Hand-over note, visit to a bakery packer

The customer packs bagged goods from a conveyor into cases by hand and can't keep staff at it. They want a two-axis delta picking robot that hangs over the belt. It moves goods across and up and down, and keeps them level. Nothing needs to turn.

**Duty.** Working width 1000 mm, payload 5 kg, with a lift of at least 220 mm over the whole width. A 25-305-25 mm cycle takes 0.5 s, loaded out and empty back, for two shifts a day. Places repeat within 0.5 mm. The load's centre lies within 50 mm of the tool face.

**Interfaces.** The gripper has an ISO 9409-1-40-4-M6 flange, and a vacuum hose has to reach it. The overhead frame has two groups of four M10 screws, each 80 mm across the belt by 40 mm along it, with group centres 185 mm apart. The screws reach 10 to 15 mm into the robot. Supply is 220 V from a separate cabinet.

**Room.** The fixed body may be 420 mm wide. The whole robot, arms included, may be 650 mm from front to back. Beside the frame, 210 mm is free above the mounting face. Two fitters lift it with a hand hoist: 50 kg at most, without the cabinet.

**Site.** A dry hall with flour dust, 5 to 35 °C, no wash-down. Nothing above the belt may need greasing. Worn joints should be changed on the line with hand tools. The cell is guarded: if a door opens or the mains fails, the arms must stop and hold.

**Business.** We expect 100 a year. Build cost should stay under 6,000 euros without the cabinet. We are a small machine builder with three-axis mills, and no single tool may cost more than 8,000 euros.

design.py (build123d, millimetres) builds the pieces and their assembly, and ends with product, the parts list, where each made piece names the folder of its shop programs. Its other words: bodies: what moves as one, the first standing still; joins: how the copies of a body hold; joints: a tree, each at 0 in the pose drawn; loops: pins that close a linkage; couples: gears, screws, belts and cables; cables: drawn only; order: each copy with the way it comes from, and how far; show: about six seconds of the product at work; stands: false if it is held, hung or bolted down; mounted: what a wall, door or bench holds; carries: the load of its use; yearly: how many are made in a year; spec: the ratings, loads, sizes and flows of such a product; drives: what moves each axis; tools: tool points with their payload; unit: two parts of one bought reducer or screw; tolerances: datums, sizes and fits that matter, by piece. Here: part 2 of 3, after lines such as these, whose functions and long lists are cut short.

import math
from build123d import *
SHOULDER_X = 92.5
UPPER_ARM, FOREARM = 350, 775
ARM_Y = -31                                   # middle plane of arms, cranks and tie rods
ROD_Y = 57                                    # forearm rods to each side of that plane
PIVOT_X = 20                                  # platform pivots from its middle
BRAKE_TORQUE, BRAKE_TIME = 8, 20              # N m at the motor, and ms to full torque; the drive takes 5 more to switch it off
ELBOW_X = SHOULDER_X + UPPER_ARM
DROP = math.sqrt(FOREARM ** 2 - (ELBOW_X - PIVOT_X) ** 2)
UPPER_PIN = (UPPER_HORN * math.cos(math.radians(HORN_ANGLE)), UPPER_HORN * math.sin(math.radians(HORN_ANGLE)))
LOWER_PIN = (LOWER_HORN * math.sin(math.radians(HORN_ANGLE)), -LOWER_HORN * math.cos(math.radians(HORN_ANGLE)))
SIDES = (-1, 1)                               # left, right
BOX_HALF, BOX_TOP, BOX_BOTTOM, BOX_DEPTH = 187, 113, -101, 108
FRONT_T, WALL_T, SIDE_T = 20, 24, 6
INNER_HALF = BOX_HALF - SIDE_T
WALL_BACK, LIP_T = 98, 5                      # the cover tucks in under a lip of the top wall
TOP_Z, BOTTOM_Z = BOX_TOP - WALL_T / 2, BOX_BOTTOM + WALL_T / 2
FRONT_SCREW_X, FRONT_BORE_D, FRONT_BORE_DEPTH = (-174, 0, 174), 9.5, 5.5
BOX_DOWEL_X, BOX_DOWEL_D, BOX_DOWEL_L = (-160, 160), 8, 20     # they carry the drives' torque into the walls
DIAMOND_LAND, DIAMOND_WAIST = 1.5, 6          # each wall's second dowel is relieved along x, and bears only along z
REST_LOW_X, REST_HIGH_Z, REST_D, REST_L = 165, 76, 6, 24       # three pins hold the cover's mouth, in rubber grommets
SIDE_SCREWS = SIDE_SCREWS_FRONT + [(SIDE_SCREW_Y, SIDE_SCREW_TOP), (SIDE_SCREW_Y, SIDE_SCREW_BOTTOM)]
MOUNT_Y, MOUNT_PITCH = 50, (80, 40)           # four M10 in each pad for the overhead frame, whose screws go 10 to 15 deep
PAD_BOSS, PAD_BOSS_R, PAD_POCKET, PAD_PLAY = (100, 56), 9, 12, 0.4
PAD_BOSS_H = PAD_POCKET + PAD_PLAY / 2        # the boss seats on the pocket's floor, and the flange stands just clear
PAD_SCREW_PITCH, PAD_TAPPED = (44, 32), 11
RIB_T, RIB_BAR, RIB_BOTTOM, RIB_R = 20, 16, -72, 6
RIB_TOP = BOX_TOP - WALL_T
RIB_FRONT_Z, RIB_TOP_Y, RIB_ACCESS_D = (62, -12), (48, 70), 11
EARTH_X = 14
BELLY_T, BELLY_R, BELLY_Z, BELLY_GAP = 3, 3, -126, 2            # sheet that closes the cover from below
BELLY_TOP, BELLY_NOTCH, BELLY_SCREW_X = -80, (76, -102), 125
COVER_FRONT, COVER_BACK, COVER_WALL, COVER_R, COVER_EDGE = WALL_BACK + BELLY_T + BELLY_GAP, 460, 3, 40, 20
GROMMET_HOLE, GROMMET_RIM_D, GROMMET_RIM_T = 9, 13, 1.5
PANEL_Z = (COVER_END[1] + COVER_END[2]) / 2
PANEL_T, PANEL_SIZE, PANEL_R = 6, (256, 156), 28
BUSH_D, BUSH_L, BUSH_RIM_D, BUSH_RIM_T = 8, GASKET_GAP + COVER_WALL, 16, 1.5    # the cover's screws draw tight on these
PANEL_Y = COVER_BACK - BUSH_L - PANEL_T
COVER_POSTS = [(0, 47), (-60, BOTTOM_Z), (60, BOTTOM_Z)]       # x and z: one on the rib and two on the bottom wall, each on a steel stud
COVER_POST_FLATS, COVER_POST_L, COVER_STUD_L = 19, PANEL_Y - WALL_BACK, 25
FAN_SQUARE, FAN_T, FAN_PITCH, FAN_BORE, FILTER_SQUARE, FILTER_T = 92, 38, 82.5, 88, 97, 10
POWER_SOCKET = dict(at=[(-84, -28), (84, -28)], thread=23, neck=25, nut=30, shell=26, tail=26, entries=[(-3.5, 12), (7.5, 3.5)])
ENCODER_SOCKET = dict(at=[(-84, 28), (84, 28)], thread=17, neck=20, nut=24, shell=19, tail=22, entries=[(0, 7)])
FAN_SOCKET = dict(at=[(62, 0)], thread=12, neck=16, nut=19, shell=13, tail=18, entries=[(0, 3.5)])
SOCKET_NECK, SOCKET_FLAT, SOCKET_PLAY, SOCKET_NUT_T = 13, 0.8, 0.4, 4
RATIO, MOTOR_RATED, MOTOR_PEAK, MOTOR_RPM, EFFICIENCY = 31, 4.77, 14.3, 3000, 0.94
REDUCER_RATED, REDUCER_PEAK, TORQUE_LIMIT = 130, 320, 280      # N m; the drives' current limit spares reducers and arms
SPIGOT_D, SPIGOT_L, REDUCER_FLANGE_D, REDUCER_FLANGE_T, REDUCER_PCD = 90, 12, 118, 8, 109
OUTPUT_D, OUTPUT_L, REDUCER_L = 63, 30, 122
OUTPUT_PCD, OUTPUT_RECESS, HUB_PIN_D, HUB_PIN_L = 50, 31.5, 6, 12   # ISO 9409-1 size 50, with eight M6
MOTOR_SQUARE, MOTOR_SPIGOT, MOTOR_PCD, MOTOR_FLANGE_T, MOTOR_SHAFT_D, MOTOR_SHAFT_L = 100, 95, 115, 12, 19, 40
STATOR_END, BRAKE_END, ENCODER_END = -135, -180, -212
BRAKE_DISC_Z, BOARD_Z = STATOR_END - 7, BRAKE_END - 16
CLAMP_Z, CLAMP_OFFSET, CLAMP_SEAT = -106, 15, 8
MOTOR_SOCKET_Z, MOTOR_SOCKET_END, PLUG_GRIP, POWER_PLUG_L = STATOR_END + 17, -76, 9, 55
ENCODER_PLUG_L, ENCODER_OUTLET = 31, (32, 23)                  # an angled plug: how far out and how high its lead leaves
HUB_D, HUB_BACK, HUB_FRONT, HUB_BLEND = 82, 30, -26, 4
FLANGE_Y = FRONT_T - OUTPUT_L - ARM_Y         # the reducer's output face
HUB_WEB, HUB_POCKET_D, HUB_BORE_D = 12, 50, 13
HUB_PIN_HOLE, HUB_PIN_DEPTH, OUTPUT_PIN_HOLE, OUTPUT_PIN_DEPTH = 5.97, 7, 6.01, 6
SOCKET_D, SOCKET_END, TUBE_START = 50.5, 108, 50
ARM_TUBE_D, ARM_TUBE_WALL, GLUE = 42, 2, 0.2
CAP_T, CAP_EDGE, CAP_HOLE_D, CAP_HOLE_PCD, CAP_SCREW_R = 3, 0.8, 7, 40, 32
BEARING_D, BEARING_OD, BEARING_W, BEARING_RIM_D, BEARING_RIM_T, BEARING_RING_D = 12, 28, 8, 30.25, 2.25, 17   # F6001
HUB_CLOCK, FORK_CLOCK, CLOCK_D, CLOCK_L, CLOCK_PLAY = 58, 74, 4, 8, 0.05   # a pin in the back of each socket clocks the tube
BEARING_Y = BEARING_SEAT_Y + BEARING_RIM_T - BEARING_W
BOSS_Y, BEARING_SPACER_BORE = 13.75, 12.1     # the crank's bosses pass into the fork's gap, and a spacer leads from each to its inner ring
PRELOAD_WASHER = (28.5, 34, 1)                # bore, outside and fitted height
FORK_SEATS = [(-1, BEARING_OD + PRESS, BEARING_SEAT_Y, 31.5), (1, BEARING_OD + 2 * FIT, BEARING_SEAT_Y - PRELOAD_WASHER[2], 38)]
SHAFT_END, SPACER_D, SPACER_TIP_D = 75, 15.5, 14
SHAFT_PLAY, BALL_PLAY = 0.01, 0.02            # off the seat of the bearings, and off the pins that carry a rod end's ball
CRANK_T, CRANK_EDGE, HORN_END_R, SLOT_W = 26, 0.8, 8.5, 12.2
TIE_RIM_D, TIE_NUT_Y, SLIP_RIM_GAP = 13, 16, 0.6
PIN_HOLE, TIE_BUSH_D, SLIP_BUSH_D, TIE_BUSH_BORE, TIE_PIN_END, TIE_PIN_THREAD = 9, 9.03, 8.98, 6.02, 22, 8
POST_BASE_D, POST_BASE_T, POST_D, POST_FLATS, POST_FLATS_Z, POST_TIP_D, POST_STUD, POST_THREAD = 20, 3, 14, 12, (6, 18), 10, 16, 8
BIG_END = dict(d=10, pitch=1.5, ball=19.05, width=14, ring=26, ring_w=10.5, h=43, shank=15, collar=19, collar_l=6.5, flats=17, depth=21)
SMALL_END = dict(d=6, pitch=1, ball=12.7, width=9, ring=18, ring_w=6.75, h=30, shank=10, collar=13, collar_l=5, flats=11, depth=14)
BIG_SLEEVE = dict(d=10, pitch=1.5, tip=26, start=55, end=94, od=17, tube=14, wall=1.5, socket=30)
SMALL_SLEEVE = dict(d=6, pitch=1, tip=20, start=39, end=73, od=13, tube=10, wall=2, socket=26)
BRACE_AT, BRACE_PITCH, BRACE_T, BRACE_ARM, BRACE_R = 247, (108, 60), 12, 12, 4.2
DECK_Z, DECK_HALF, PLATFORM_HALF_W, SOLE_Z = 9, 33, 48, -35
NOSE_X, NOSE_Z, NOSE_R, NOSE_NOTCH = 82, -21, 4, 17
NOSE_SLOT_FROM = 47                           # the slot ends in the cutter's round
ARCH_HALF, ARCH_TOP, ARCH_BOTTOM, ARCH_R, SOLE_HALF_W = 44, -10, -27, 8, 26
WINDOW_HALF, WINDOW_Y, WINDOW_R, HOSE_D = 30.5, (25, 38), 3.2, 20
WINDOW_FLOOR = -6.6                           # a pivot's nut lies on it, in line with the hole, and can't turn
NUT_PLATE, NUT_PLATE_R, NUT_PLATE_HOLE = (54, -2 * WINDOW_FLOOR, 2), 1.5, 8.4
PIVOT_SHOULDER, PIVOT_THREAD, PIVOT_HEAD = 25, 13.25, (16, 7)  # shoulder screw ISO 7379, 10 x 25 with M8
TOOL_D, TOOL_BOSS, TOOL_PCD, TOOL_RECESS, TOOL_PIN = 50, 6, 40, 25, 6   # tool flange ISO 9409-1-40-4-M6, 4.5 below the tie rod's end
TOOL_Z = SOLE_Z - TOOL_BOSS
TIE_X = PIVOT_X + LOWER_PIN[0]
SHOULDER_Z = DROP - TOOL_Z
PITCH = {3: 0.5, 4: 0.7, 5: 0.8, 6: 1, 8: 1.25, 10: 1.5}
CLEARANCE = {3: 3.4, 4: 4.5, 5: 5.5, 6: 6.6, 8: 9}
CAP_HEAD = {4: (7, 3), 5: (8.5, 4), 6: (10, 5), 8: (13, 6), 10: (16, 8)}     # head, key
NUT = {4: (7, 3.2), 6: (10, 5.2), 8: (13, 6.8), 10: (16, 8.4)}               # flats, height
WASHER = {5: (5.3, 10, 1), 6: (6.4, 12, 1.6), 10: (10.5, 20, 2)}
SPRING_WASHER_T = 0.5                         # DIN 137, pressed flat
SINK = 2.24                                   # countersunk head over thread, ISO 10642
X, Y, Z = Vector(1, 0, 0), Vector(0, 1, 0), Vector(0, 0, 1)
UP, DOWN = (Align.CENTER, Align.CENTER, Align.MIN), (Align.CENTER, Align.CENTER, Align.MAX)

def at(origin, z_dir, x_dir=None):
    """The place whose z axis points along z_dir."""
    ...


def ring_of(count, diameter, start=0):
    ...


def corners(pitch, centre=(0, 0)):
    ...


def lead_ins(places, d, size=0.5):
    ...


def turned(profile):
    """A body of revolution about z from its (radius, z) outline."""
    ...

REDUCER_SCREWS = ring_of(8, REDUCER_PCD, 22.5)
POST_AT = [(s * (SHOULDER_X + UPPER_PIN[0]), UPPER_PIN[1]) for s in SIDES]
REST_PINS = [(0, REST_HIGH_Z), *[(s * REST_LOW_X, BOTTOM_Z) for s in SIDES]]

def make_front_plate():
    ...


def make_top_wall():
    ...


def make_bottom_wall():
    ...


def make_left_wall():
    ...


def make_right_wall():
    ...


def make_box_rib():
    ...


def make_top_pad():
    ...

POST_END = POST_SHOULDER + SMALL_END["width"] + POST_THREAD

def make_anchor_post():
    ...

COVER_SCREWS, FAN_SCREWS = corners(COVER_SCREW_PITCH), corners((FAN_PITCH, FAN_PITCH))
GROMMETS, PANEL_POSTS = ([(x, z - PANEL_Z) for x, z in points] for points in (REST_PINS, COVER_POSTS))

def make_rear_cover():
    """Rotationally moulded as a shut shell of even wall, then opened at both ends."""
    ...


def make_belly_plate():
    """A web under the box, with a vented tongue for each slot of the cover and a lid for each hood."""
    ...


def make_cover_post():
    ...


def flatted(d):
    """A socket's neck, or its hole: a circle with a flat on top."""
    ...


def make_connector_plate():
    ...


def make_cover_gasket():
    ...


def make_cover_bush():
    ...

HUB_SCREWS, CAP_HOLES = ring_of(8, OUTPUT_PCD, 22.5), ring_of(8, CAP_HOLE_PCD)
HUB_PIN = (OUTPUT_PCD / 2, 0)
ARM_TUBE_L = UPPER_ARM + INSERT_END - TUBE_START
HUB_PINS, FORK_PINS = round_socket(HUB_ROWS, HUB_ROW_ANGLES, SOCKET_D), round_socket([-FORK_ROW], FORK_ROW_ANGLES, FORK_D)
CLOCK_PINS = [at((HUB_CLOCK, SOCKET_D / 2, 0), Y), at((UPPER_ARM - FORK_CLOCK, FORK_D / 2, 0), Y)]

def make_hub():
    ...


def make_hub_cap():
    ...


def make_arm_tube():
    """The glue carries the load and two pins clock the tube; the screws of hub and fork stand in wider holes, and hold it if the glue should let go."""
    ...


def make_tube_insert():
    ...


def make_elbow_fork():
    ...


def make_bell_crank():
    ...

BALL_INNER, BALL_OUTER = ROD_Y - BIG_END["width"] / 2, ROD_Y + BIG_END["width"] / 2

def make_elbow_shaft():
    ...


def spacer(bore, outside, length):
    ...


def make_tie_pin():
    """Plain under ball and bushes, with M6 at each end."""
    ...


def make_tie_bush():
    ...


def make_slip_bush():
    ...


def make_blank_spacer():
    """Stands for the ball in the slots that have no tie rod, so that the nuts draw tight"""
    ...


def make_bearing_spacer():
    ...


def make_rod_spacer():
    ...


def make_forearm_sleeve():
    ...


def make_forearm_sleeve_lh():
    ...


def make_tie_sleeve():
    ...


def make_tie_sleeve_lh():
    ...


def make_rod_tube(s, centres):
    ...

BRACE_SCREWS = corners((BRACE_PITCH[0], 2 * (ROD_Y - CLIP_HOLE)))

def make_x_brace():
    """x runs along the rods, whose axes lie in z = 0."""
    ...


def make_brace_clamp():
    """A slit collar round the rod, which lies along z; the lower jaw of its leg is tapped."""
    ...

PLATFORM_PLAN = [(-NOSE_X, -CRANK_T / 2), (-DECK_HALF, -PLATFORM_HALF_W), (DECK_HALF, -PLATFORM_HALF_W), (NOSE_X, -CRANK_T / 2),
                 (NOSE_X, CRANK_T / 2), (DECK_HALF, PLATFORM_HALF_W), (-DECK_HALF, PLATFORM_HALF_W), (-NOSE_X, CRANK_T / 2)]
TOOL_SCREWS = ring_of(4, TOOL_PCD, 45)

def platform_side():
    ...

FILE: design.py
def make_platform():
    with BuildPart() as platform:
        with BuildSketch(Plane.XZ):
            add(platform_side())
            with Locations((0, (ARCH_TOP + ARCH_BOTTOM) / 2)):
                RectangleRounded(2 * ARCH_HALF, ARCH_TOP - ARCH_BOTTOM, ARCH_R, mode=Mode.SUBTRACT)
        extrude(amount=PLATFORM_HALF_W, both=True)
        with BuildSketch():
            Polygon(*PLATFORM_PLAN, align=None)
            with Locations(*[(s * (NOSE_SLOT_FROM + NOSE_X / 2), 0) for s in SIDES]):
                SlotOverall(NOSE_X, SLOT_W, mode=Mode.SUBTRACT)
            Circle(HOSE_D / 2, mode=Mode.SUBTRACT)
        extrude(amount=SOLE_Z, both=True, mode=Mode.INTERSECT)
        with BuildSketch(Plane.XY.offset(WINDOW_FLOOR)):
            with Locations(*[(0, s * sum(WINDOW_Y) / 2) for s in SIDES]):
                RectangleRounded(2 * WINDOW_HALF, WINDOW_Y[1] - WINDOW_Y[0], WINDOW_R)
        extrude(amount=DECK_Z - WINDOW_FLOOR, mode=Mode.SUBTRACT)
        for side in SIDES:                    # the arch is open below, but for the sole that carries the tool
            with BuildSketch(Plane.XZ.offset(side * SOLE_HALF_W)):
                with Locations((0, ARCH_TOP - ARCH_HALF / 2)):
                    RectangleRounded(2 * ARCH_HALF, ARCH_HALF, ARCH_R)
            extrude(amount=side * PLATFORM_HALF_W, mode=Mode.SUBTRACT)
        pivots = [at((x, s * PLATFORM_HALF_W, 0), Y * s) for x in (-PIVOT_X, PIVOT_X) for s in SIDES]
        with Locations(*pivots):
            Hole(BIG_END["d"] / 2, PLATFORM_HALF_W - WINDOW_Y[1])
        lead_ins(pivots, BIG_END["d"], 0.3)
        cheeks = [at((x, s * CRANK_T / 2, LOWER_PIN[1]), Y * s) for x in (-TIE_X, TIE_X) for s in SIDES]
        with Locations(*cheeks):
            Cylinder(PIN_HOLE / 2, CRANK_T / 2, align=DOWN, mode=Mode.SUBTRACT)
        for side in SIDES:                    # room for the tie bushes' rims, open below
            with BuildSketch(Plane.XZ.offset(side * CRANK_T / 2)):
                with Locations(*[(x, LOWER_PIN[1] - NOSE_NOTCH / 2) for x in (-TIE_X, TIE_X)]):
                    SlotCenterToCenter(NOSE_NOTCH, NOSE_NOTCH, rotation=90)
            extrude(amount=side * PLATFORM_HALF_W, mode=Mode.SUBTRACT)
        lead_ins(cheeks, PIN_HOLE, 0.3)
        with Locations((0, 0, TOOL_Z)):
            Cylinder(TOOL_D / 2, TOOL_BOSS, align=UP)
        for places, d in ((TOOL_SCREWS, 6), ([(TOOL_PCD / 2, 0)], TOOL_PIN), ([(0, 0)], TOOL_RECESS)):
            with Locations(*[(x, y, TOOL_Z) for x, y in places]):
                Cylinder(d / 2, ARCH_BOTTOM - TOOL_Z, align=UP, mode=Mode.SUBTRACT)
    return platform.part


def make_nut_plate():
    """It stands on a window's floor, with its holes in line with the pivots."""
    with BuildPart() as plate:
        with BuildSketch():
            RectangleRounded(*NUT_PLATE[:2], NUT_PLATE_R)
            with Locations((-PIVOT_X, 0), (PIVOT_X, 0)):
                Circle(NUT_PLATE_HOLE / 2, mode=Mode.SUBTRACT)
        extrude(amount=NUT_PLATE[2])
    return plate.part


# ================================================================ bought units
MOTOR_SCREWS = ring_of(4, MOTOR_PCD, 45)
OUTPUT_BEARINGS, INPUT_BEARING, SERVO_BEARINGS = (-2, -21), -88, (-18, STATOR_END + 3)     # where each begins, along its unit
RUN = 0.06                                    # between what turns and what stands in a unit


def make_reducer_housing():
    """z points to the output; z = 0 is the face that seats on the front plate."""
    with BuildPart() as housing:
        add(turned([(36, 19), (38, 19), (38, SPIGOT_L), (SPIGOT_D / 2 - 0.5, SPIGOT_L), (SPIGOT_D / 2, SPIGOT_L - 0.5), (SPIGOT_D / 2, 0),
                    (REDUCER_FLANGE_D / 2, 0), (REDUCER_FLANGE_D / 2, -REDUCER_FLANGE_T), (47.5, -REDUCER_FLANGE_T), (47.5, -72), (40, -75), (40, -90),
                    (MOTOR_SQUARE / 2, -94), (MOTOR_SQUARE / 2, -REDUCER_L), (0, -REDUCER_L), (0, 19)]))
        with BuildSketch(Plane.XY.offset(-REDUCER_L)):
            for angle in (45, 135):
                SlotCenterToCenter(MOTOR_PCD, 18, rotation=angle)
        extrude(amount=22)
        add(turned([(0, 19), (36, 19), (36, 11), (40, 11), (40, -2), (36, -2), (36, -8), (40, -8), (40, -21), (38, -21), (38, -70), (24, -70), (24, -75),
                    (27.5, -75), (27.5, -88), (26, -88), (26, -118), (MOTOR_SPIGOT / 2, -118), (MOTOR_SPIGOT / 2, -REDUCER_L), (0, -REDUCER_L)]), mode=Mode.SUBTRACT)
        with Locations(*REDUCER_SCREWS):
            Cylinder(CLEARANCE[5] / 2, REDUCER_FLANGE_T, align=DOWN, mode=Mode.SUBTRACT)
        with Locations(*[(x, y, -REDUCER_L) for x, y in MOTOR_SCREWS]):
            Cylinder(8 / 2, 18, align=UP, mode=Mode.SUBTRACT)
        with Locations(at((CLAMP_OFFSET, 0, CLAMP_Z), Y)):     # way in for the clamp screw
            Cylinder(6, MOTOR_SQUARE, align=UP, mode=Mode.SUBTRACT)
    return housing.part


def make_reducer_output():
    """Output flange and planet carrier."""
    r = OUTPUT_D / 2 - 0.01
    with BuildPart() as output:
        add(turned([(0, OUTPUT_L - 6), (OUTPUT_RECESS / 2, OUTPUT_L - 6), (OUTPUT_RECESS / 2, OUTPUT_L), (r - 0.5, OUTPUT_L), (r, OUTPUT_L - 0.5), (r, 11.2), (27.5, 11.2), (27.5, -22),
                    (36.5, -22), (36.5, -66), (8, -66), (8, -24), (0, -24)]))
        with Locations(*[(x, y, OUTPUT_L) for x, y in HUB_SCREWS]):
            Cylinder(6 / 2, 13, align=DOWN, mode=Mode.SUBTRACT)
        with Locations((*HUB_PIN, OUTPUT_L)):
            Cylinder(OUTPUT_PIN_HOLE / 2, OUTPUT_PIN_DEPTH, align=DOWN, mode=Mode.SUBTRACT)
    return output.part


def make_reducer_input():
    """Sun shaft, with a slit collar for the motor's shaft."""
    end, floor = CLAMP_Z - 9, MOTOR_SHAFT_L - REDUCER_L + 2
    with BuildPart() as hub:
        add(turned([(0, -26), (7, -26), (7, -72), (15, -72), (15, CLAMP_Z + 9), (22, CLAMP_Z + 9), (22, end), (MOTOR_SHAFT_D / 2, end), (MOTOR_SHAFT_D / 2, floor), (0, floor)]))
        with Locations((15, 0, end)):
            Box(30, 1.5, 24, align=UP, mode=Mode.SUBTRACT)
        with Locations(at((CLAMP_OFFSET, CLAMP_SEAT, CLAMP_Z), Y)):
            Cylinder(5.5, 20, align=UP, mode=Mode.SUBTRACT)
            Cylinder(CLEARANCE[6] / 2, CLAMP_SEAT, align=DOWN, mode=Mode.SUBTRACT)
            Cylinder(6 / 2, 30, align=DOWN, mode=Mode.SUBTRACT)
    return hub.part


def make_unit_ring(bore, outside, width):
    """A bearing or seal inside a bought unit."""
    return spacer(bore + RUN, outside, width)


def motor_section():
    with BuildSketch() as section:
        Rectangle(MOTOR_SQUARE, MOTOR_SQUARE)
        with Locations(*corners((MOTOR_SQUARE, MOTOR_SQUARE))):
            RectangleRounded(36, 36, 8, mode=Mode.SUBTRACT)
    return section.sketch


def make_servo_stator():
    """z points along the shaft; z = 0 is the flange's face, and the power socket lies below."""
    with BuildPart() as case:
        with BuildSketch():
            RectangleRounded(MOTOR_SQUARE, MOTOR_SQUARE, 8)
            with Locations(*MOTOR_SCREWS):
                Circle(CLEARANCE[8] / 2, mode=Mode.SUBTRACT)
        extrude(amount=-MOTOR_FLANGE_T)
        extrude(motor_section(), amount=STATOR_END)
        Cylinder(MOTOR_SPIGOT / 2 - 0.01, 3, align=UP)
        with Locations(at((0, -MOTOR_SQUARE / 2, MOTOR_SOCKET_Z), -Y)):
            Box(28, 28, 10, align=UP)
            Cylinder(23 / 2, -MOTOR_SOCKET_END - MOTOR_SQUARE / 2, align=UP)
        front, rear = SERVO_BEARINGS
        add(turned([(0, 3), (11, 3), (11, front + 14), (23.5, front + 14), (23.5, rear), (11, rear), (11, STATOR_END), (0, STATOR_END)]), mode=Mode.SUBTRACT)
    return case.part


def make_servo_rotor():
    """Shaft, magnets, brake disc and code disc."""
    r = MOTOR_SHAFT_D / 2
    return turned([(0, MOTOR_SHAFT_L), (r - 0.5, MOTOR_SHAFT_L), (r, MOTOR_SHAFT_L - 0.5), (r, -2), (10, -2), (10, -28), (23, -28), (23, STATOR_END + 27), (10, STATOR_END + 27),
                   (10, BRAKE_DISC_Z), (34, BRAKE_DISC_Z), (34, BRAKE_DISC_Z - 4), (6, BRAKE_DISC_Z - 4), (6, BOARD_Z + 6), (18, BOARD_Z + 6), (18, BOARD_Z + 5), (0, BOARD_Z + 5)])


def make_servo_brake():
    with BuildPart() as brake:
        extrude(Pos(0, 0, STATOR_END) * motor_section(), amount=BRAKE_END - STATOR_END)
        add(turned([(0, STATOR_END), (12, STATOR_END), (12, BRAKE_DISC_Z + 0.3), (36, BRAKE_DISC_Z + 0.3), (36, BRAKE_DISC_Z - 4.3), (9, BRAKE_DISC_Z - 4.3),
                    (9, BRAKE_END), (0, BRAKE_END)]), mode=Mode.SUBTRACT)
    return brake.part


def make_servo_encoder():
    """The encoder's cap, with its socket."""
    return turned([(37, BRAKE_END), (40, BRAKE_END), (40, ENCODER_END + 4), (36, ENCODER_END), (8.5, ENCODER_END), (8.5, ENCODER_END - 12), (0, ENCODER_END - 12),
                   (0, ENCODER_END + 3), (34, ENCODER_END + 3), (34, BOARD_Z), (37, BOARD_Z)])


def make_encoder_board():
    return spacer(6, 74, 1.6)


def make_plug(thread, length):
    """A keyed round plug; its coupling nut begins at z = 0."""
    r = thread / 2
    return turned([(r, 0), (r + 2, 0), (r + 2, 16), (r + 0.5, 17), (r + 0.5, length - 12), (r - 3, length), (0, length), (0, PLUG_GRIP), (r, PLUG_GRIP)])


def make_encoder_plug():
    with BuildPart() as plug:
        add(make_plug(17, ENCODER_PLUG_L))
        with Locations(at((0, 0, ENCODER_OUTLET[1]), X)):
            Cylinder(6.5, ENCODER_OUTLET[0], align=UP)
    return plug.part


def make_panel_socket(s):
    """A keyed round socket: its collar lies under z = 0, its neck goes through the plate, and a gland grips what enters its tail."""
    r, neck, shell = s["thread"] / 2, flatted(s["neck"]), s["shell"] / 2
    with BuildPart() as socket:
        add(turned([(0, -s["tail"]), (shell, -s["tail"]), (shell, -4), (s["neck"] / 2 + 3, -4), (s["neck"] / 2 + 3, 0), (r, 0), (r, SOCKET_NECK + 14),
                    (r - 1.5, SOCKET_NECK + 14), (r - 1.5, SOCKET_NECK), (0, SOCKET_NECK)]))
        extrude(neck, amount=SOCKET_NECK)
        for height, d in s["entries"]:
            with Locations((0, height, -s["tail"])):
                Cylinder(d / 2 + 0.1, s["tail"] / 2, align=UP, mode=Mode.SUBTRACT)
    return socket.part


def make_cooling_fan():
    """Frame, motor and struts; it blows along z."""
    with BuildPart() as fan:
        with BuildSketch():
            RectangleRounded(FAN_SQUARE, FAN_SQUARE, 5)
            Circle(FAN_BORE / 2, mode=Mode.SUBTRACT)
            with Locations(*FAN_SCREWS):
                Circle(CLEARANCE[4] / 2, mode=Mode.SUBTRACT)
        extrude(amount=FAN_T)
        with Locations((0, 0, 2)):
            Cylinder(20, FAN_T - 2, align=UP)
        with Locations((0, 0, FAN_T)):
            for angle in (45, 135):
                Box(FAN_BORE + 2, 4, 4, rotation=(0, 0, angle), align=DOWN)
        with Locations((0, 0, FAN_T / 2 - 2)):
            with PolarLocations(29.5, 7):
                Box(24, 24, 1.5, rotation=(50, 0, 0))
    return fan.part


def make_fan_filter():
    with BuildPart() as guard:
        with BuildSketch():
            Circle(FAN_BORE / 2)
            with GridLocations(0, 9, 1, 9):
                Rectangle(FAN_BORE, 2, mode=Mode.SUBTRACT)
            with Locations(*FAN_SCREWS):
                Circle(CLEARANCE[4] / 2)
        openings = extrude(amount=FILTER_T, mode=Mode.PRIVATE)
        with BuildSketch():
            RectangleRounded(FILTER_SQUARE, FILTER_SQUARE, 8)
        extrude(amount=FILTER_T)
        add(openings, mode=Mode.SUBTRACT)
    return guard.part


def make_grommet():
    rim, groove = GROMMET_RIM_D / 2, GROMMET_HOLE / 2
    return turned([(REST_D / 2, -GROMMET_RIM_T), (rim, -GROMMET_RIM_T), (rim, 0), (groove, 0), (groove, COVER_WALL), (rim, COVER_WALL),
                   (rim, COVER_WALL + GROMMET_RIM_T), (REST_D / 2, COVER_WALL + GROMMET_RIM_T)])


def make_ring_terminal():
    with BuildPart() as terminal:
        with BuildSketch():
            Circle(5)
            with Locations((7, 0)):
                Rectangle(10, 5)
            Circle(5.3 / 2, mode=Mode.SUBTRACT)
        extrude(amount=1)
        with Locations(at((8, 0, 2.5), X)):
            Cylinder(2.4, 10, align=UP)
    return terminal.part


def make_rod_end(e):
    """The ball's axis lies along y, the tapped shank along z."""
    with BuildPart() as end:
        Cylinder(e["ring"] / 2, e["ring_w"], rotation=(90, 0, 0))
        neck, collar = e["ball"] / 2, e["h"] - e["collar_l"]
        add(turned([(0, neck), (e["ring_w"] / 2 - 0.2, neck), (e["shank"] / 2, e["ring"] / 2 + 4), (e["shank"] / 2, collar - 2),
                    (e["collar"] / 2, collar), (e["collar"] / 2, e["h"]), (0, e["h"])]))
        Box(2 * e["ring"], e["flats"], 3 * e["h"], mode=Mode.INTERSECT)
        Sphere((e["ball"] + RUN) / 2, rotation=(90, 0, 0), mode=Mode.SUBTRACT)
        with Locations((0, 0, e["h"])):
            Cylinder(e["d"] / 2, e["depth"], align=DOWN, mode=Mode.SUBTRACT)
    return end.part


def make_rod_end_ball(e):
    with BuildPart() as ball:
        Sphere(e["ball"] / 2, rotation=(90, 0, 0))
        Box(2 * e["ball"], e["width"], 2 * e["ball"], mode=Mode.INTERSECT)
        Cylinder(e["d"] / 2 + 0.01, e["width"], rotation=(90, 0, 0), mode=Mode.SUBTRACT)
    return ball.part


def make_bearing_inner_ring():
    return spacer(BEARING_D, BEARING_RING_D, BEARING_W)


def make_bearing_outer_ring():
    r, seal, seat = (BEARING_RING_D + RUN) / 2, BEARING_OD / 2 - 2, BEARING_W - BEARING_RIM_T
    return turned([(r, 0.3), (seal, 0.3), (seal, 0), (BEARING_OD / 2, 0), (BEARING_OD / 2, seat), (BEARING_RIM_D / 2, seat), (BEARING_RIM_D / 2, BEARING_W),
                   (seal, BEARING_W), (seal, BEARING_W - 0.3), (r, BEARING_W - 0.3)])


def make_preload_washer():
    return spacer(*PRELOAD_WASHER)


# ================================================================ standard parts
def screw(d, length, head, key, socket):
    """head: its outline from the shank outward and up to the top."""
    with BuildPart() as part:
        add(turned([(0, -length), (0.4 * d, -length), (d / 2, 0.1 * d - length), *head, (0, head[-1][1])]))
        with BuildSketch(Plane.XY.offset(head[-1][1])):
            RegularPolygon(key / 2, 6, major_radius=False)
        extrude(amount=-socket, mode=Mode.SUBTRACT)
    return part.part


def make_cap_screw(d, length):
    head, key = CAP_HEAD[d]
    return screw(d, length, [(d / 2, 0), (head / 2, 0), (head / 2, 0.9 * d), (head / 2 - 0.09 * d, d)], key, 0.55 * d)


def make_button_screw(d, length):
    return screw(d, length, [(d / 2, 0), (0.95 * d, 0), (0.95 * d, 0.08 * d), (0.86 * d, 0.22 * d), (0.66 * d, 0.42 * d), (0.39 * d, 0.55 * d)], 0.6 * d, 0.33 * d)


def make_countersunk_screw(d, length):
    return screw(d, length, [(d / 2, (1 - SINK) * d / 2), (SINK * d / 2, 0)], 0.62 * d, 0.4 * d)


def make_shoulder_screw():
    r, head = (BIG_END["d"] - BALL_PLAY) / 2, PIVOT_HEAD[0] / 2
    return screw(8, PIVOT_SHOULDER + PIVOT_THREAD, [(4, -PIVOT_SHOULDER), (r - 0.3, -PIVOT_SHOULDER), (r, 0.3 - PIVOT_SHOULDER), (r, 0), (head, 0),
                                                    (head, PIVOT_HEAD[1] - 0.8), (head - 0.8, PIVOT_HEAD[1])], 5, 4)


def make_set_screw(d, length):
    return screw(d, length, [(d / 2, 0)], d / 2, 0.6 * d)


def hexagon(flats, height):
    corner = flats / math.sqrt(3)
    with BuildPart() as blank:
        with BuildSketch():
            RegularPolygon(corner, 6)
        extrude(amount=height)
        add(turned([(0, 0), (flats / 2 - 0.05, 0), (corner + 0.05, 0.06 * flats), (corner + 0.05, height - 0.06 * flats), (flats / 2 - 0.05, height), (0, height)]), mode=Mode.INTERSECT)
    return blank.part.solid()


def make_nut(d, flats=None, height=None):
    with BuildPart() as nut:
        add(hexagon(flats or NUT[d][0], height or NUT[d][1]))
        Hole(d / 2)
    return nut.part


def make_nylon_nut():
    with BuildPart() as nut:
        add(hexagon(*NUT[4]))
        add(turned([(0, NUT[4][1]), (3.3, NUT[4][1]), (2.8, 5), (0, 5)]))
        Hole(4 / 2)
    return nut.part


def make_dome_nut():
    with BuildPart() as nut:
        add(hexagon(NUT[6][0], 4.8))
        Cylinder(4.75, 7.25, align=UP)
        with Locations((0, 0, 7.25)):
            Sphere(4.75, arc_size1=0, align=UP)
        Cylinder(6 / 2, 7.2, align=UP, mode=Mode.SUBTRACT)
    return nut.part


def make_washer(d):
    return spacer(*WASHER[d])


def make_spring_washer():
    return spacer(*WASHER[5][:2], SPRING_WASHER_T)


def make_dowel(d, length):
    return turned([(0, 0), (0.4 * d, 0), (d / 2, 0.1 * d), (d / 2, length - 0.1 * d), (0.4 * d, length), (0, length)])


def make_diamond_pin():
    """A locating pin whose upper half bears on two lands, at +y and -y."""
    r = BOX_DOWEL_D / 2
    with BuildPart() as pin:
        add(make_dowel(BOX_DOWEL_D, BOX_DOWEL_L))
        with BuildSketch(Plane.XY.offset(BOX_DOWEL_L / 2)):
            for s in SIDES:
                Polygon(*[(s * x, s * y) for x, y in ((DIAMOND_LAND / 2, r), (DIAMOND_WAIST / 2, 0), (DIAMOND_LAND / 2, -r), (2 * r, -r), (2 * r, r))], align=None)
        extrude(amount=BOX_DOWEL_L, dir=Z, mode=Mode.SUBTRACT)
    return pin.part


# ================================================================ where things stand
BOX = Location((0, 0, SHOULDER_Z))
ARMS = [Location((s * SHOULDER_X, ARM_Y, SHOULDER_Z), (0, 90 - 90 * s, 0)) for s in SIDES]
REDUCERS = [at((s * SHOULDER_X, FRONT_T, SHOULDER_Z), -Y) for s in SIDES]
OUTPUTS = [arm * at((0, FRONT_T - ARM_Y, 0), -Y) for arm in ARMS]
HUB_SEATS = [arm * at((x, FLANGE_Y - HUB_WEB, z), -Y) for arm in ARMS for x, z in HUB_SCREWS]
MOTORS = [reducer * Pos(0, 0, -REDUCER_L) for reducer in REDUCERS]
PADS = [BOX * Pos(s * SHOULDER_X, MOUNT_Y, BOX_TOP - PAD_POCKET + PAD_BOSS_H) for s in SIDES]
WALLS = [BOX * at((s * INNER_HALF, 0, 0), X * s, Y * s) for s in SIDES]
PANEL = BOX * at((0, PANEL_Y, PANEL_Z), Y, -X)
COVER = PANEL * Pos(0, 0, COVER_FRONT - PANEL_Y)
BUSH_FACE = PANEL_T + BUSH_L + BUSH_RIM_T
PLATFORM = Location((0, ARM_Y, SHOULDER_Z - DROP))
SHOULDER = [Vector(s * SHOULDER_X, ARM_Y, SHOULDER_Z) for s in SIDES]
ELBOW = [Vector(s * ELBOW_X, ARM_Y, SHOULDER_Z) for s in SIDES]
WRIST = [PLATFORM.position + X * s * PIVOT_X for s in SIDES]
ANCHOR, HORN, HEEL, LUG = ([p + Vector(s * pin[0], 0, pin[1]) for s, p in zip(SIDES, points)]
                           for points, pin in ((SHOULDER, UPPER_PIN), (ELBOW, UPPER_PIN), (ELBOW, LOWER_PIN), (WRIST, LOWER_PIN)))
TIE_JOINTS = [*HORN, *HEEL, *LUG]
ENCODER_PLUGS = [motor * at((0, 0, ENCODER_END - 3), -Z, X * -s) for s, motor in zip(SIDES, MOTORS)]


def rod(a, b):
    """A rod's place: z runs from pin a to pin b, and y stays the product's y."""
    return at(a, b - a, Y.cross(b - a))


def both_ends(a, b):
    return [rod(a, b), rod(b, a)]


FOREARM_PINS = [(a + Y * k * ROD_Y, b + Y * k * ROD_Y) for a, b in zip(ELBOW, WRIST) for k in SIDES]
FOREARM_RH, FOREARM_LH = zip(*[both_ends(*pins) for pins in FOREARM_PINS])
TIE_PINS = [*zip(ANCHOR, HORN), (HEEL[0], LUG[0])]
TIE_RH, TIE_LH = zip(*[both_ends(*pins) for pins in TIE_PINS])
BRACE_STATIONS = (BRACE_AT, FOREARM - BRACE_AT)
BRACES = [rod(a, b) * at((0, 0, z), X * s, Z) for s, a, b in zip(SIDES, ELBOW, WRIST) for z in BRACE_STATIONS]
CLAMPS = [brace * at((end * BRACE_PITCH[0] / 2, -s * k * ROD_Y, 0), X * s * k, Y * s * k)
          for s, pair in zip(SIDES, (BRACES[:2], BRACES[2:])) for k in SIDES for brace in pair for end in SIDES]


def along_y(points, distance):
    """Places on both sides of each point, front first, looking outward."""
    return [at(p + Y * k * distance, Y * k) for p in points for k in SIDES]


if __name__ == "__main__":
    hub, cap, arm_tube, insert = make_hub(), make_hub_cap(), make_arm_tube(), make_tube_insert()
    fork, crank, shaft = make_elbow_fork(), make_bell_crank(), make_elbow_shaft()
    pad, post, cover_post, brace, clamp = make_top_pad(), make_anchor_post(), make_cover_post(), make_x_brace(), make_brace_clamp()
    rod_spacer, blank_spacer, bush, nut_plate = make_rod_spacer(), make_blank_spacer(), make_cover_bush(), make_nut_plate()
    tie_pin, tie_bush, slip_bush = make_tie_pin(), make_tie_bush(), make_slip_bush()
    forearm_sleeve, forearm_sleeve_lh, tie_sleeve, tie_sleeve_lh = make_forearm_sleeve(), make_forearm_sleeve_lh(), make_tie_sleeve(), make_tie_sleeve_lh()
    forearm_tube, upper_tie_tube = make_rod_tube(BIG_SLEEVE, FOREARM), make_rod_tube(SMALL_SLEEVE, UPPER_ARM)
    big_end, big_ball, small_end, small_ball = make_rod_end(BIG_END), make_rod_end_ball(BIG_END), make_rod_end(SMALL_END), make_rod_end_ball(SMALL_END)
    inner_ring, outer_ring, bearing_spacer, preload_washer = make_bearing_inner_ring(), make_bearing_outer_ring(), make_bearing_spacer(), make_preload_washer()
    housing, output, sun = make_reducer_housing(), make_reducer_output(), make_reducer_input()
    output_bearing, input_bearing, seal = make_unit_ring(55, 80, 13), make_unit_ring(30, 55, 13), make_unit_ring(OUTPUT_D, 72, 7)
    stator, rotor, brake, encoder = make_servo_stator(), make_servo_rotor(), make_servo_brake(), make_servo_encoder()
    servo_bearing, encoder_board = make_unit_ring(20, 47, 14), make_encoder_board()
    power_plug, encoder_plug, terminal, grommet = make_plug(23, POWER_PLUG_L), make_encoder_plug(), make_ring_terminal(), make_grommet()
    power_socket, encoder_socket, fan_socket = (make_panel_socket(s) for s in (POWER_SOCKET, ENCODER_SOCKET, FAN_SOCKET))
    power_nut, encoder_nut, fan_socket_nut = (make_nut(s["neck"], s["nut"], SOCKET_NUT_T) for s in (POWER_SOCKET, ENCODER_SOCKET, FAN_SOCKET))
    m4x60, m5x10, m5x16, m5x25, m6x20, m6x25, m8x25 = (make_cap_screw(*size) for size in ((4, 60), (5, 10), (5, 16), (5, 25), (6, 20), (6, 25), (8, 25)))
    pivot_screw, post_stud = make_shoulder_screw(), make_set_screw(8, COVER_STUD_L)
    socket_screw, fork_screw, brace_screw, cover_screw = (make_button_screw(*size) for size in ((4, 6), (4, 10), (4, 16), (5, 16)))
    cap_screw, side_screw, panel_screw = make_countersunk_screw(3, 8), make_countersunk_screw(4, 16), make_countersunk_screw(6, 16)
    fan_nut, nut_m6, nut_m8, nut_m10, dome_nut = make_nylon_nut(), make_nut(6), make_nut(8), make_nut(10), make_dome_nut()
    spring_washer, washer_m6, washer_m10 = make_spring_washer(), make_washer(6), make_washer(10)
    box_dowel, diamond_pin, hub_dowel = make_dowel(BOX_DOWEL_D, BOX_DOWEL_L), make_diamond_pin(), make_dowel(HUB_PIN_D, HUB_PIN_L)
    rest_pin, clock_pin = make_dowel(REST_D, REST_L), make_dowel(CLOCK_D, CLOCK_L)

    assembly = Compound(children=[
        BOX * make_front_plate(),  # Front plate-1
        BOX * make_top_wall(),  # Top wall-1
        BOX * make_bottom_wall(),  # Bottom wall-1
        WALLS[0] * make_left_wall(),  # Left wall-1
        WALLS[1] * make_right_wall(),  # Right wall-1
        BOX * make_box_rib(),  # Box rib-1
        *[place * pad for place in PADS],  # Top pad
        *[BOX * at((x, y, RIB_TOP), -Z) * m6x20 for s in SIDES for x, y in corners(PAD_SCREW_PITCH, (s * SHOULDER_X, MOUNT_Y))],  # Pad screw
        *[BOX * at((x, WALL_BACK - REST_L / 2, z), Y) * rest_pin for x, z in REST_PINS],  # Rest pin
        *[BOX * at((BOX_DOWEL_X[0], FRONT_T - BOX_DOWEL_L / 2, z), Y) * box_dowel for z in (TOP_Z, BOTTOM_Z)],  # Box dowel
        *[BOX * at((BOX_DOWEL_X[1], FRONT_T - BOX_DOWEL_L / 2, z), Y) * diamond_pin for z in (TOP_Z, BOTTOM_Z)],  # Diamond pin
        *[BOX * at((x, FRONT_BORE_DEPTH, z), -Y) * m5x25 for z in (TOP_Z, BOTTOM_Z) for x in FRONT_SCREW_X],  # Front screw
        *[wall * Pos(s * y, z, SIDE_T) * side_screw for s, wall in zip(SIDES, WALLS) for y, z in SIDE_SCREWS],  # Side screw
        *[BOX * at((0, FRONT_T + RIB_BAR, z), Y) * m6x25 for z in RIB_FRONT_Z],  # Rib screw
        *[BOX * at((0, y, RIB_TOP - RIB_BAR), -Z) * m6x25 for y in RIB_TOP_Y],  # Rib screw
        *[BOX * at((x, 0, z), -Y) * post for x, z in POST_AT],  # Anchor post

        *[place * housing for place in REDUCERS],  # Reducer housing
        *[place * output for place in OUTPUTS],  # Reducer output flange
        *[place * sun for place in REDUCERS],  # Reducer input hub
        *[place * Pos(0, 0, z) * output_bearing for place in REDUCERS for z in OUTPUT_BEARINGS],  # Reducer output bearing
        *[place * Pos(0, 0, INPUT_BEARING) * input_bearing for place in REDUCERS],  # Reducer input bearing
        *[place * Pos(0, 0, SPIGOT_L) * seal for place in REDUCERS],  # Reducer shaft seal
        *[place * at((x, y, -REDUCER_FLANGE_T), -Z) * m5x16 for place in REDUCERS for x, y in REDUCER_SCREWS],  # Reducer screw
        *[place * at((CLAMP_OFFSET, CLAMP_SEAT, CLAMP_Z), Y) * m6x20 for place in REDUCERS],  # Input clamp screw
        *[place * stator for place in MOTORS],  # Servo stator
        *[place * rotor for place in MOTORS],  # Servo rotor
        *[place * Pos(0, 0, z) * servo_bearing for place in MOTORS for z in SERVO_BEARINGS],  # Servo bearing
        *[place * brake for place in MOTORS],  # Servo brake
        *[place * encoder for place in MOTORS],  # Servo encoder
        *[place * Pos(0, 0, BOARD_Z) * encoder_board for place in MOTORS],  # Encoder board
        *[place * at((x, y, -MOTOR_FLANGE_T), -Z) * m8x25 for place in MOTORS for x, y in MOTOR_SCREWS],  # Motor screw
        *[place * at((0, MOTOR_SOCKET_END + PLUG_GRIP, MOTOR_SOCKET_Z), -Y) * power_plug for place in MOTORS],  # Power plug
        *[place * encoder_plug for place in ENCODER_PLUGS],  # Encoder plug
        *[BOX * at((s * EARTH_X, WALL_BACK, BOTTOM_Z), Y, X * s) * terminal for s in SIDES],  # Earth terminal
        *[BOX * at((s * EARTH_X, WALL_BACK + 1, BOTTOM_Z), Y) * spring_washer for s in SIDES],  # Earth spring washer
        *[BOX * at((s * EARTH_X, WALL_BACK + 1 + SPRING_WASHER_T, BOTTOM_Z), Y) * m5x10 for s in SIDES],  # Earth screw

        BOX * make_belly_plate(),  # Belly plate-1

        *[BOX * at((s * BELLY_SCREW_X, WALL_BACK + BELLY_T, BOTTOM_Z), Y) * m5x10 for s in SIDES],  # Belly screw
        *[BOX * at((x, WALL_BACK + COVER_STUD_L / 2, z), Y) * post_stud for x, z in COVER_POSTS],  # Post stud
        *[BOX * at((x, WALL_BACK, z), Y) * cover_post for x, z in COVER_POSTS],  # Cover post
        PANEL * make_connector_plate(),  # Connector plate-1
        *[PANEL * Pos(x, y, PANEL_T) * panel_screw for x, y in PANEL_POSTS],  # Plate screw
        *[PANEL * Pos(x, y) * power_socket for x, y in POWER_SOCKET["at"]],  # Power socket
        *[PANEL * Pos(x, y, PANEL_T) * power_nut for x, y in POWER_SOCKET["at"]],  # Power socket nut
        *[PANEL * Pos(x, y) * encoder_socket for x, y in ENCODER_SOCKET["at"]],  # Encoder socket
        *[PANEL * Pos(x, y, PANEL_T) * encoder_nut for x, y in ENCODER_SOCKET["at"]],  # Encoder socket nut
        *[PANEL * Pos(x, y) * fan_socket for x, y in FAN_SOCKET["at"]],  # Fan socket
        *[PANEL * Pos(x, y, PANEL_T) * fan_socket_nut for x, y in FAN_SOCKET["at"]],  # Fan socket nut
        PANEL * at((0, 0, 0), -Z) * make_cooling_fan(),  # Cooling fan-1
        PANEL * Pos(0, 0, PANEL_T) * make_fan_filter(),  # Fan filter-1
        *[PANEL * Pos(x, y, PANEL_T + FILTER_T) * m4x60 for x, y in FAN_SCREWS],  # Fan screw
        *[PANEL * at((x, y, -FAN_T), -Z) * fan_nut for x, y in FAN_SCREWS],  # Fan nut
        PANEL * Pos(0, 0, PANEL_T) * make_cover_gasket(),  # Cover gasket-1
        COVER * make_rear_cover(),  # Rear cover-1
        *[COVER * Pos(-x, y) * grommet for x, y in GROMMETS],  # Cover grommet
        *[PANEL * Pos(x, y, PANEL_T) * bush for x, y in COVER_SCREWS],  # Cover bush
        *[PANEL * Pos(x, y, BUSH_FACE) * spring_washer for x, y in COVER_SCREWS],  # Cover spring washer
        *[PANEL * Pos(x, y, BUSH_FACE + SPRING_WASHER_T) * cover_screw for x, y in COVER_SCREWS],  # Cover screw

        *[arm * hub for arm in ARMS],  # Hub
        *[arm * at((HUB_PIN[0], FLANGE_Y - HUB_PIN_DEPTH, HUB_PIN[1]), Y) * hub_dowel for arm in ARMS],  # Hub dowel
        *[place * washer_m6 for place in HUB_SEATS],  # Hub washer
        *[place * Pos(0, 0, WASHER[6][2]) * m6x25 for place in HUB_SEATS],  # Hub screw
        *[arm * at((0, HUB_FRONT, 0), -Y) * cap for arm in ARMS],  # Hub cap
        *[arm * at((s * CAP_SCREW_R, HUB_FRONT - CAP_T, 0), -Y) * cap_screw for arm in ARMS for s in SIDES],  # Cap screw
        *[arm * arm_tube for arm in ARMS],  # Upper arm tube
        *[arm * place * socket_screw for arm in ARMS for place in HUB_PINS],  # Socket screw
        *[arm * Pos(UPPER_ARM, 0, 0) * insert for arm in ARMS],  # Tube insert
        *[arm * Pos(UPPER_ARM, 0, 0) * fork for arm in ARMS],  # Elbow fork
        *[arm * Pos(UPPER_ARM, 0, 0) * place * fork_screw for arm in ARMS for place in FORK_PINS],  # Fork screw
        *[arm * place * Pos(0, 0, -CLOCK_L) * clock_pin for arm in ARMS for place in CLOCK_PINS],  # Clocking pin
        *[place * outer_ring for place in along_y(ELBOW, BEARING_Y)],  # Elbow bearing outer ring
        *[place * inner_ring for place in along_y(ELBOW, BEARING_Y)],  # Elbow bearing inner ring
        *[at(p + Y * FORK_SEATS[1][2], Y) * preload_washer for p in ELBOW],  # Preload washer
        *[place * bearing_spacer for place in along_y(ELBOW, BOSS_Y)],  # Bearing spacer
        *[at(p, Y * -s, X * s) * crank for s, p in zip(SIDES, ELBOW)],  # Bell crank
        *[at(p, Y) * shaft for p in ELBOW],  # Elbow shaft
        *[place * rod_spacer for place in along_y(ELBOW, BEARING_Y + BEARING_W)],  # Rod spacer
        *[place * nut_m10 for place in along_y(ELBOW, BALL_OUTER)],  # Elbow nut

        *[rod(*pins) * forearm_tube for pins in FOREARM_PINS],  # Forearm tube
        *[end * Pos(0, 0, BIG_SLEEVE["start"]) * forearm_sleeve for end in FOREARM_RH],  # Forearm sleeve
        *[end * Pos(0, 0, BIG_END["h"]) * nut_m10 for end in FOREARM_RH],  # Forearm lock nut
        *[end * big_end for end in FOREARM_RH],  # Forearm rod end
        *[end * big_ball for end in FOREARM_RH],  # Forearm rod end ball
        *[end * Pos(0, 0, BIG_SLEEVE["start"]) * forearm_sleeve_lh for end in FOREARM_LH],  # Forearm sleeve LH
        *[end * Pos(0, 0, BIG_END["h"]) * nut_m10 for end in FOREARM_LH],  # Forearm lock nut LH
        *[end * big_end for end in FOREARM_LH],  # Forearm rod end LH
        *[end * big_ball for end in FOREARM_LH],  # Forearm rod end ball LH
        *[place * brace for place in BRACES],  # X brace
        *[place * clamp for place in CLAMPS],  # Brace clamp
        *[place * Pos(x, y, BRACE_T / 2) * brace_screw for place in BRACES for x, y in BRACE_SCREWS],  # Brace screw

        *[rod(*pins) * upper_tie_tube for pins in TIE_PINS[:2]],  # Upper tie tube
        rod(*TIE_PINS[2]) * make_rod_tube(SMALL_SLEEVE, FOREARM),  # Lower tie tube-1
        *[end * Pos(0, 0, SMALL_SLEEVE["start"]) * tie_sleeve for end in TIE_RH],  # Tie sleeve
        *[end * Pos(0, 0, SMALL_END["h"]) * nut_m6 for end in TIE_RH],  # Tie lock nut
        *[end * small_end for end in TIE_RH],  # Tie rod end
        *[end * small_ball for end in TIE_RH],  # Tie rod end ball
        *[end * Pos(0, 0, SMALL_SLEEVE["start"]) * tie_sleeve_lh for end in TIE_LH],  # Tie sleeve LH
        *[end * Pos(0, 0, SMALL_END["h"]) * nut_m6 for end in TIE_LH],  # Tie lock nut LH
        *[end * small_end for end in TIE_LH],  # Tie rod end LH
        *[end * small_ball for end in TIE_LH],  # Tie rod end ball LH
        *[at(p - Y * SMALL_END["width"] / 2, Y) * blank_spacer for p in (HEEL[1], LUG[1])],  # Blank spacer
        *[at(p, Y) * tie_pin for p in TIE_JOINTS],  # Tie pin
        *[at(p + Y * SMALL_END["width"] / 2, Y) * tie_bush for p in TIE_JOINTS],  # Tie bush
        *[at(p - Y * SMALL_END["width"] / 2, -Y) * slip_bush for p in TIE_JOINTS],  # Slip bush
        *[place * dome_nut for place in along_y(TIE_JOINTS, TIE_NUT_Y)],  # Dome nut
        *[at(p - Y * SMALL_END["width"] / 2, -Y) * washer_m6 for p in ANCHOR],  # Post washer
        *[at(p - Y * (SMALL_END["width"] / 2 + WASHER[6][2]), -Y) * dome_nut for p in ANCHOR],  # Dome nut

        PLATFORM * make_platform(),  # Platform-1
        *[place * washer_m10 for y in (PLATFORM_HALF_W, BALL_OUTER) for place in along_y(WRIST, y)],  # Pivot washer
        *[place * pivot_screw for place in along_y(WRIST, BALL_OUTER + WASHER[10][2])],  # Pivot screw
        *[place * nut_plate for place in along_y([PLATFORM.position], WINDOW_Y[1] - NUT_PLATE[2])],  # Nut plate
        *[place * at((0, 0, 0), -Z) * nut_m8 for place in along_y(WRIST, WINDOW_Y[1] - NUT_PLATE[2])],  # Pivot nut
    ])


# ================================================================ the product
def copies(name, count, group=0):
    """The group-th run of count copies of a piece."""
    return [f"{name}-{group * count + k + 1}" for k in range(count)]


def pick(name, *numbers):
    return [f"{name}-{n}" for n in numbers]


def put(what, way=None, travel=None):
    step = {"put": what if isinstance(what, list) else [what]}
    return step if way is None else {**step, "from": list(way), "travel": travel}


def made(folder, material, finish, **more):
    return {"folder": folder, "material": material, "finish": finish, **more}


def thread(male, d, start, end, pitch=None):
    return {"male": male, "d": d, "pitch": pitch or PITCH[d], "from": list(start), "to": list(end)}


def hinge(name, on, moves, point, axis=Y, **more):
    return {"name": name, "type": "hinge", "on": on, "moves": moves, "at": list(point), "axis": list(axis), **more}


HANDS, THREAD_HANDS = ("left", "right"), {"": "right-hand", " LH": "left-hand"}
ALU, STRONG_ALU, STAINLESS = "aluminium 6061-T6", "aluminium 7075-T6", "stainless steel 303"
STRONG_STAINLESS = "stainless steel 420"      # bar as sold quenched and tempered, 600 MPa at yield
WHITE, BLACK, GREY = "#e9e9e9 paint", "#2c2c2e anodised", "#606164 anodised"
CARBON, YELLOW_ZINC = "#303032 plastic", "#c4b04a paint"       # bare laminate, and zinc plate with a yellow passivation
REDUCER = f"precision planetary reducer, frame 90, two-stage {RATIO}:1, flange output, 3 arcmin, {REDUCER_RATED} N m rated, {REDUCER_PEAK} N m peak"
SERVO = (f"AC servo motor 220 V 1.5 kW {MOTOR_RPM} rpm {MOTOR_RATED} N m, with thermal protector, 24 V permanent-magnet brake {BRAKE_TORQUE} N m"
         f" that closes within {BRAKE_TIME} ms and is rated for emergency stops, and 23-bit battery-less multi-turn absolute encoder")
ELBOW_BEARING = "flanged ball bearing F6001-2RS 12x28x8, C0 2.36 kN"


def carbon_tube(outside, wall, length, kind):
    volume = math.pi * (outside - wall) * wall * length
    return {"bought": f"carbon fibre tube {outside}x{outside - 2 * wall:g}, {length} long, {kind}", "material": "carbon fibre", "finish": CARBON, "grams": round(volume * 0.00155)}


def rod_end_pieces(kind, e, head_grams, ball_grams):
    found = {}
    for mark, hand in THREAD_HANDS.items():
        unit = {"bought": f"rod end bearing M{e['d']} {hand} female, ISO 12240-4 K, lined", "material": "steel"}
        found[f"{kind} rod end{mark}"] = {**unit, "finish": YELLOW_ZINC, "grams": head_grams, "threads": [thread(False, e["d"], (0, 0, e["h"]), (0, 0, e["h"] - e["depth"]))]}
        found[f"{kind} rod end ball{mark}"] = {**unit, "finish": "steel", "grams": ball_grams}
    return found


def left_hand_nut(d, grams):
    return {"bought": f"hexagon nut M{d} left-hand", "material": "stainless steel", "finish": "stainless steel", "grams": grams, "threads": [thread(False, d, (0, 0, 0), (0, 0, NUT[d][1]))]}


def socket_pieces(kind, s, rating, grams):
    brass = {"material": "brass", "finish": "nickel"}
    return {f"{kind} socket": {"bought": f"keyed M{s['thread']} panel socket, rear-mounting, with {len(s['entries'])}-hole cable gland, {rating}", **brass, "grams": grams,
                               "threads": [thread(True, s["neck"], (0, 0, 0), (0, 0, SOCKET_NECK), 1.5)]},
            f"{kind} socket nut": {"bought": f"lock nut M{s['neck']}x1.5", **brass, "grams": round(s["neck"] ** 2 / 60),
                                   "threads": [thread(False, s["neck"], (0, 0, 0), (0, 0, SOCKET_NUT_T), 1.5)]}}


def plug_piece(name, d, grams):
    return {"bought": name, "material": "brass", "finish": "nickel", "grams": grams, "threads": [thread(False, d, (0, 0, 0), (0, 0, PLUG_GRIP), 1)]}


def standard(name, finish="stainless steel"):
    return {"bought": name, "finish": finish}


pieces = {
    "Front plate": made("front_plate", ALU, WHITE, threads=[thread(False, 8, (x, 0, z), (x, FRONT_T, z)) for x, z in POST_AT]),
    "Top wall": made("top_wall", ALU, WHITE),
    "Bottom wall": made("bottom_wall", ALU, WHITE),
    "Left wall": made("left_wall", ALU, WHITE),
    "Right wall": made("right_wall", ALU, WHITE),
    "Box rib": made("box_rib", ALU, "aluminium"),
    "Top pad": made("top_pad", "steel C45", "#77787a zinc flake"),
    "Anchor post": made("anchor_post", STRONG_STAINLESS, "stainless steel",
                        threads=[thread(True, 8, (0, 0, -2 * PITCH[8]), (0, 0, -POST_STUD)), thread(True, 6, (0, 0, POST_END - POST_THREAD), (0, 0, POST_END))]),
    "Rear cover": made("rear_cover", "PP V0", "#e9e9e9 plastic"),
    "Belly plate": made("belly_plate", "aluminium 5052-H32", WHITE),
    "Cover post": made("cover_post", ALU, "aluminium"),
    "Connector plate": made("connector_plate", ALU, "aluminium"),
    "Cover gasket": made("cover_gasket", "foam", "grey rubber"),
    "Cover bush": made("cover_bush", STAINLESS, "stainless steel"),
    "Hub": made("hub", ALU, BLACK),
    "Hub cap": made("hub_cap", ALU, "#9a6c28 anodised"),
    "Tube insert": made("tube_insert", ALU, BLACK),
    "Elbow fork": made("elbow_fork", ALU, BLACK),
    "Bell crank": made("bell_crank", STRONG_ALU, BLACK),
    "Elbow shaft": made("elbow_shaft", STRONG_STAINLESS, "stainless steel", threads=[thread(True, 10, (0, 0, s * BALL_OUTER), (0, 0, s * SHAFT_END)) for s in SIDES]),
    "Bearing spacer": made("bearing_spacer", STAINLESS, "stainless steel"),
    "Rod spacer": made("rod_spacer", STAINLESS, "stainless steel"),
    "Blank spacer": made("blank_spacer", STAINLESS, "stainless steel"),
    "Tie bush": made("tie_bush", STAINLESS, "stainless steel"),
    "Slip bush": made("slip_bush", STAINLESS, "stainless steel"),
    "Tie pin": made("tie_pin", STRONG_STAINLESS, "stainless steel",
                    threads=[thread(True, 6, (0, 0, s * (TIE_PIN_END - TIE_PIN_THREAD)), (0, 0, s * TIE_PIN_END)) for s in SIDES]),
    "Forearm sleeve": made("forearm_sleeve", STAINLESS, "stainless steel"),
    "Forearm sleeve LH": made("forearm_sleeve_lh", STAINLESS, "stainless steel"),
    "Tie sleeve": made("tie_sleeve", STRONG_STAINLESS, "stainless steel"),
    "Tie sleeve LH": made("tie_sleeve_lh", STRONG_STAINLESS, "stainless steel"),
    "X brace": made("x_brace", ALU, GREY),
    "Brace clamp": made("brace_clamp", STRONG_ALU, BLACK),
    "Platform": made("platform", ALU, "#505154 anodised"),
    "Nut plate": made("nut_plate", "stainless steel 304", "stainless steel"),

    "Upper arm tube": carbon_tube(ARM_TUBE_D, ARM_TUBE_WALL, ARM_TUBE_L, "with 45 degree plies, drilled to order, its two pin holes reamed in line"
                                  f" {UPPER_ARM - FORK_CLOCK - HUB_CLOCK} +-0.05 apart and {HUB_CLOCK - TUBE_START} +-0.3 from the ends"),
    **{name: carbon_tube(s["tube"], s["wall"], centres - 2 * (s["end"] - s["socket"]), "high modulus, ground to h8") for name, s, centres in
       (("Forearm tube", BIG_SLEEVE, FOREARM), ("Upper tie tube", SMALL_SLEEVE, UPPER_ARM), ("Lower tie tube", SMALL_SLEEVE, FOREARM))},
    **rod_end_pieces("Forearm", BIG_END, 56, 16),
    **rod_end_pieces("Tie", SMALL_END, 20, 5),
    "Elbow bearing outer ring": {"bought": ELBOW_BEARING, "material": "steel", "finish": "blackened steel", "grams": 17},    # with its balls and black seals
    "Elbow bearing inner ring": {"bought": ELBOW_BEARING, "material": "steel", "finish": "steel", "grams": 7},
    "Preload washer": {"bought": "wave spring washer for bearings, 28.5 x 34 x 0.4, 2.5 free, 100 N at 1 high", "material": "stainless spring steel 301",
                       "finish": "stainless steel", "grams": 1},
    "Reducer housing": {"bought": REDUCER, "material": "steel", "finish": "#b5a98c paint", "grams": 2300,
                        "threads": [thread(False, 8, (x, y, -REDUCER_L), (x, y, 18 - REDUCER_L)) for x, y in MOTOR_SCREWS]},
    "Reducer output flange": {"bought": REDUCER, "material": "steel", "finish": "steel", "grams": 1600,
                              "threads": [thread(False, 6, (x, y, OUTPUT_L), (x, y, OUTPUT_L - 13)) for x, y in HUB_SCREWS]},
    "Reducer input hub": {"bought": REDUCER, "material": "steel", "finish": "steel", "grams": 280,
                          "threads": [thread(False, 6, (CLAMP_OFFSET, -0.75, CLAMP_Z), (CLAMP_OFFSET, -15, CLAMP_Z))]},
    "Reducer output bearing": {"bought": REDUCER, "material": "steel", "finish": "steel", "grams": 190},
    "Reducer input bearing": {"bought": REDUCER, "material": "steel", "finish": "steel", "grams": 115},
    "Reducer shaft seal": {"bought": REDUCER, "material": "rubber FKM", "finish": "black rubber", "grams": 15},
    "Servo stator": {"bought": SERVO, "material": "aluminium", "finish": "black paint", "grams": 3600,
                     "threads": [thread(True, 23, (0, MOTOR_SOCKET_END + 10, MOTOR_SOCKET_Z), (0, MOTOR_SOCKET_END, MOTOR_SOCKET_Z), 1)]},
    "Servo rotor": {"bought": SERVO, "material": "steel", "finish": "steel", "grams": 1300},
    "Servo bearing": {"bought": SERVO, "material": "steel", "finish": "steel", "grams": 105},
    "Servo brake": {"bought": SERVO, "material": "steel", "finish": "dark grey paint", "grams": 1100},
    "Servo encoder": {"bought": SERVO, "material": "aluminium", "finish": "black plastic", "grams": 160,
                      "threads": [thread(True, 17, (0, 0, ENCODER_END - 2), (0, 0, ENCODER_END - 12), 1)]},
    "Encoder board": {"bought": SERVO, "material": "FR4", "finish": "green plastic", "grams": 20},
    "Power plug": plug_piece("keyed M23 plug, 8 poles, 630 V 30 A", 23, 90),
    "Encoder plug": plug_piece("keyed M17 angled plug, 9 poles, 60 V 3 A", 17, 50),
    **socket_pieces("Power", POWER_SOCKET, "8 poles, 630 V 30 A", 80),
    **socket_pieces("Encoder", ENCODER_SOCKET, "9 poles, 60 V 3 A", 50),
    **socket_pieces("Fan", FAN_SOCKET, "4 poles, 60 V 4 A", 20),
    "Cooling fan": {"bought": "axial fan 92x92x38, 24 V 12 W, 200 m3/h, with speed signal", "material": "PBT-GF30 V0", "finish": "black plastic", "grams": 190},
    "Fan filter": {"bought": "finger guard for a 92 mm fan, with washable filter mat", "material": "ABS V0", "finish": "black plastic", "grams": 30},
    "Cover grommet": {"bought": f"rubber grommet {REST_D} x {GROMMET_HOLE} x {COVER_WALL}", "material": "rubber EPDM", "finish": "black rubber", "grams": 1},
    "Earth terminal": {"bought": "ring terminal M5, 2.5 mm2", "material": "copper", "finish": "tin", "grams": 2},

    # Every screw, stud and nut that has no spring washer or lock nut goes in with medium thread lock, which is not listed as a join
    "Pad screw": standard("ISO4762 M6x20"),
    "Rest pin": standard(f"ISO2338 {REST_D}x{REST_L}"),
    "Box dowel": standard(f"ISO2338 {BOX_DOWEL_D}x{BOX_DOWEL_L}"),
    "Diamond pin": {"bought": f"diamond locating pin {BOX_DOWEL_D} x {BOX_DOWEL_L}, ground, shank m6, head g6", "material": "stainless steel", "finish": "stainless steel", "grams": 6},
    "Front screw": standard("ISO4762 M5x25", "blackened steel"),     # class 12.9, at 8 N m
    "Side screw": standard("ISO10642 M4x16"),
    "Rib screw": standard("ISO4762 M6x25", "blackened steel"),       # class 12.9, at 12 N m
    "Reducer screw": standard("ISO4762 M5x16", "blackened steel"),   # class 12.9, at 8 N m
    "Input clamp screw": standard("ISO4762 M6x20", "blackened steel"),
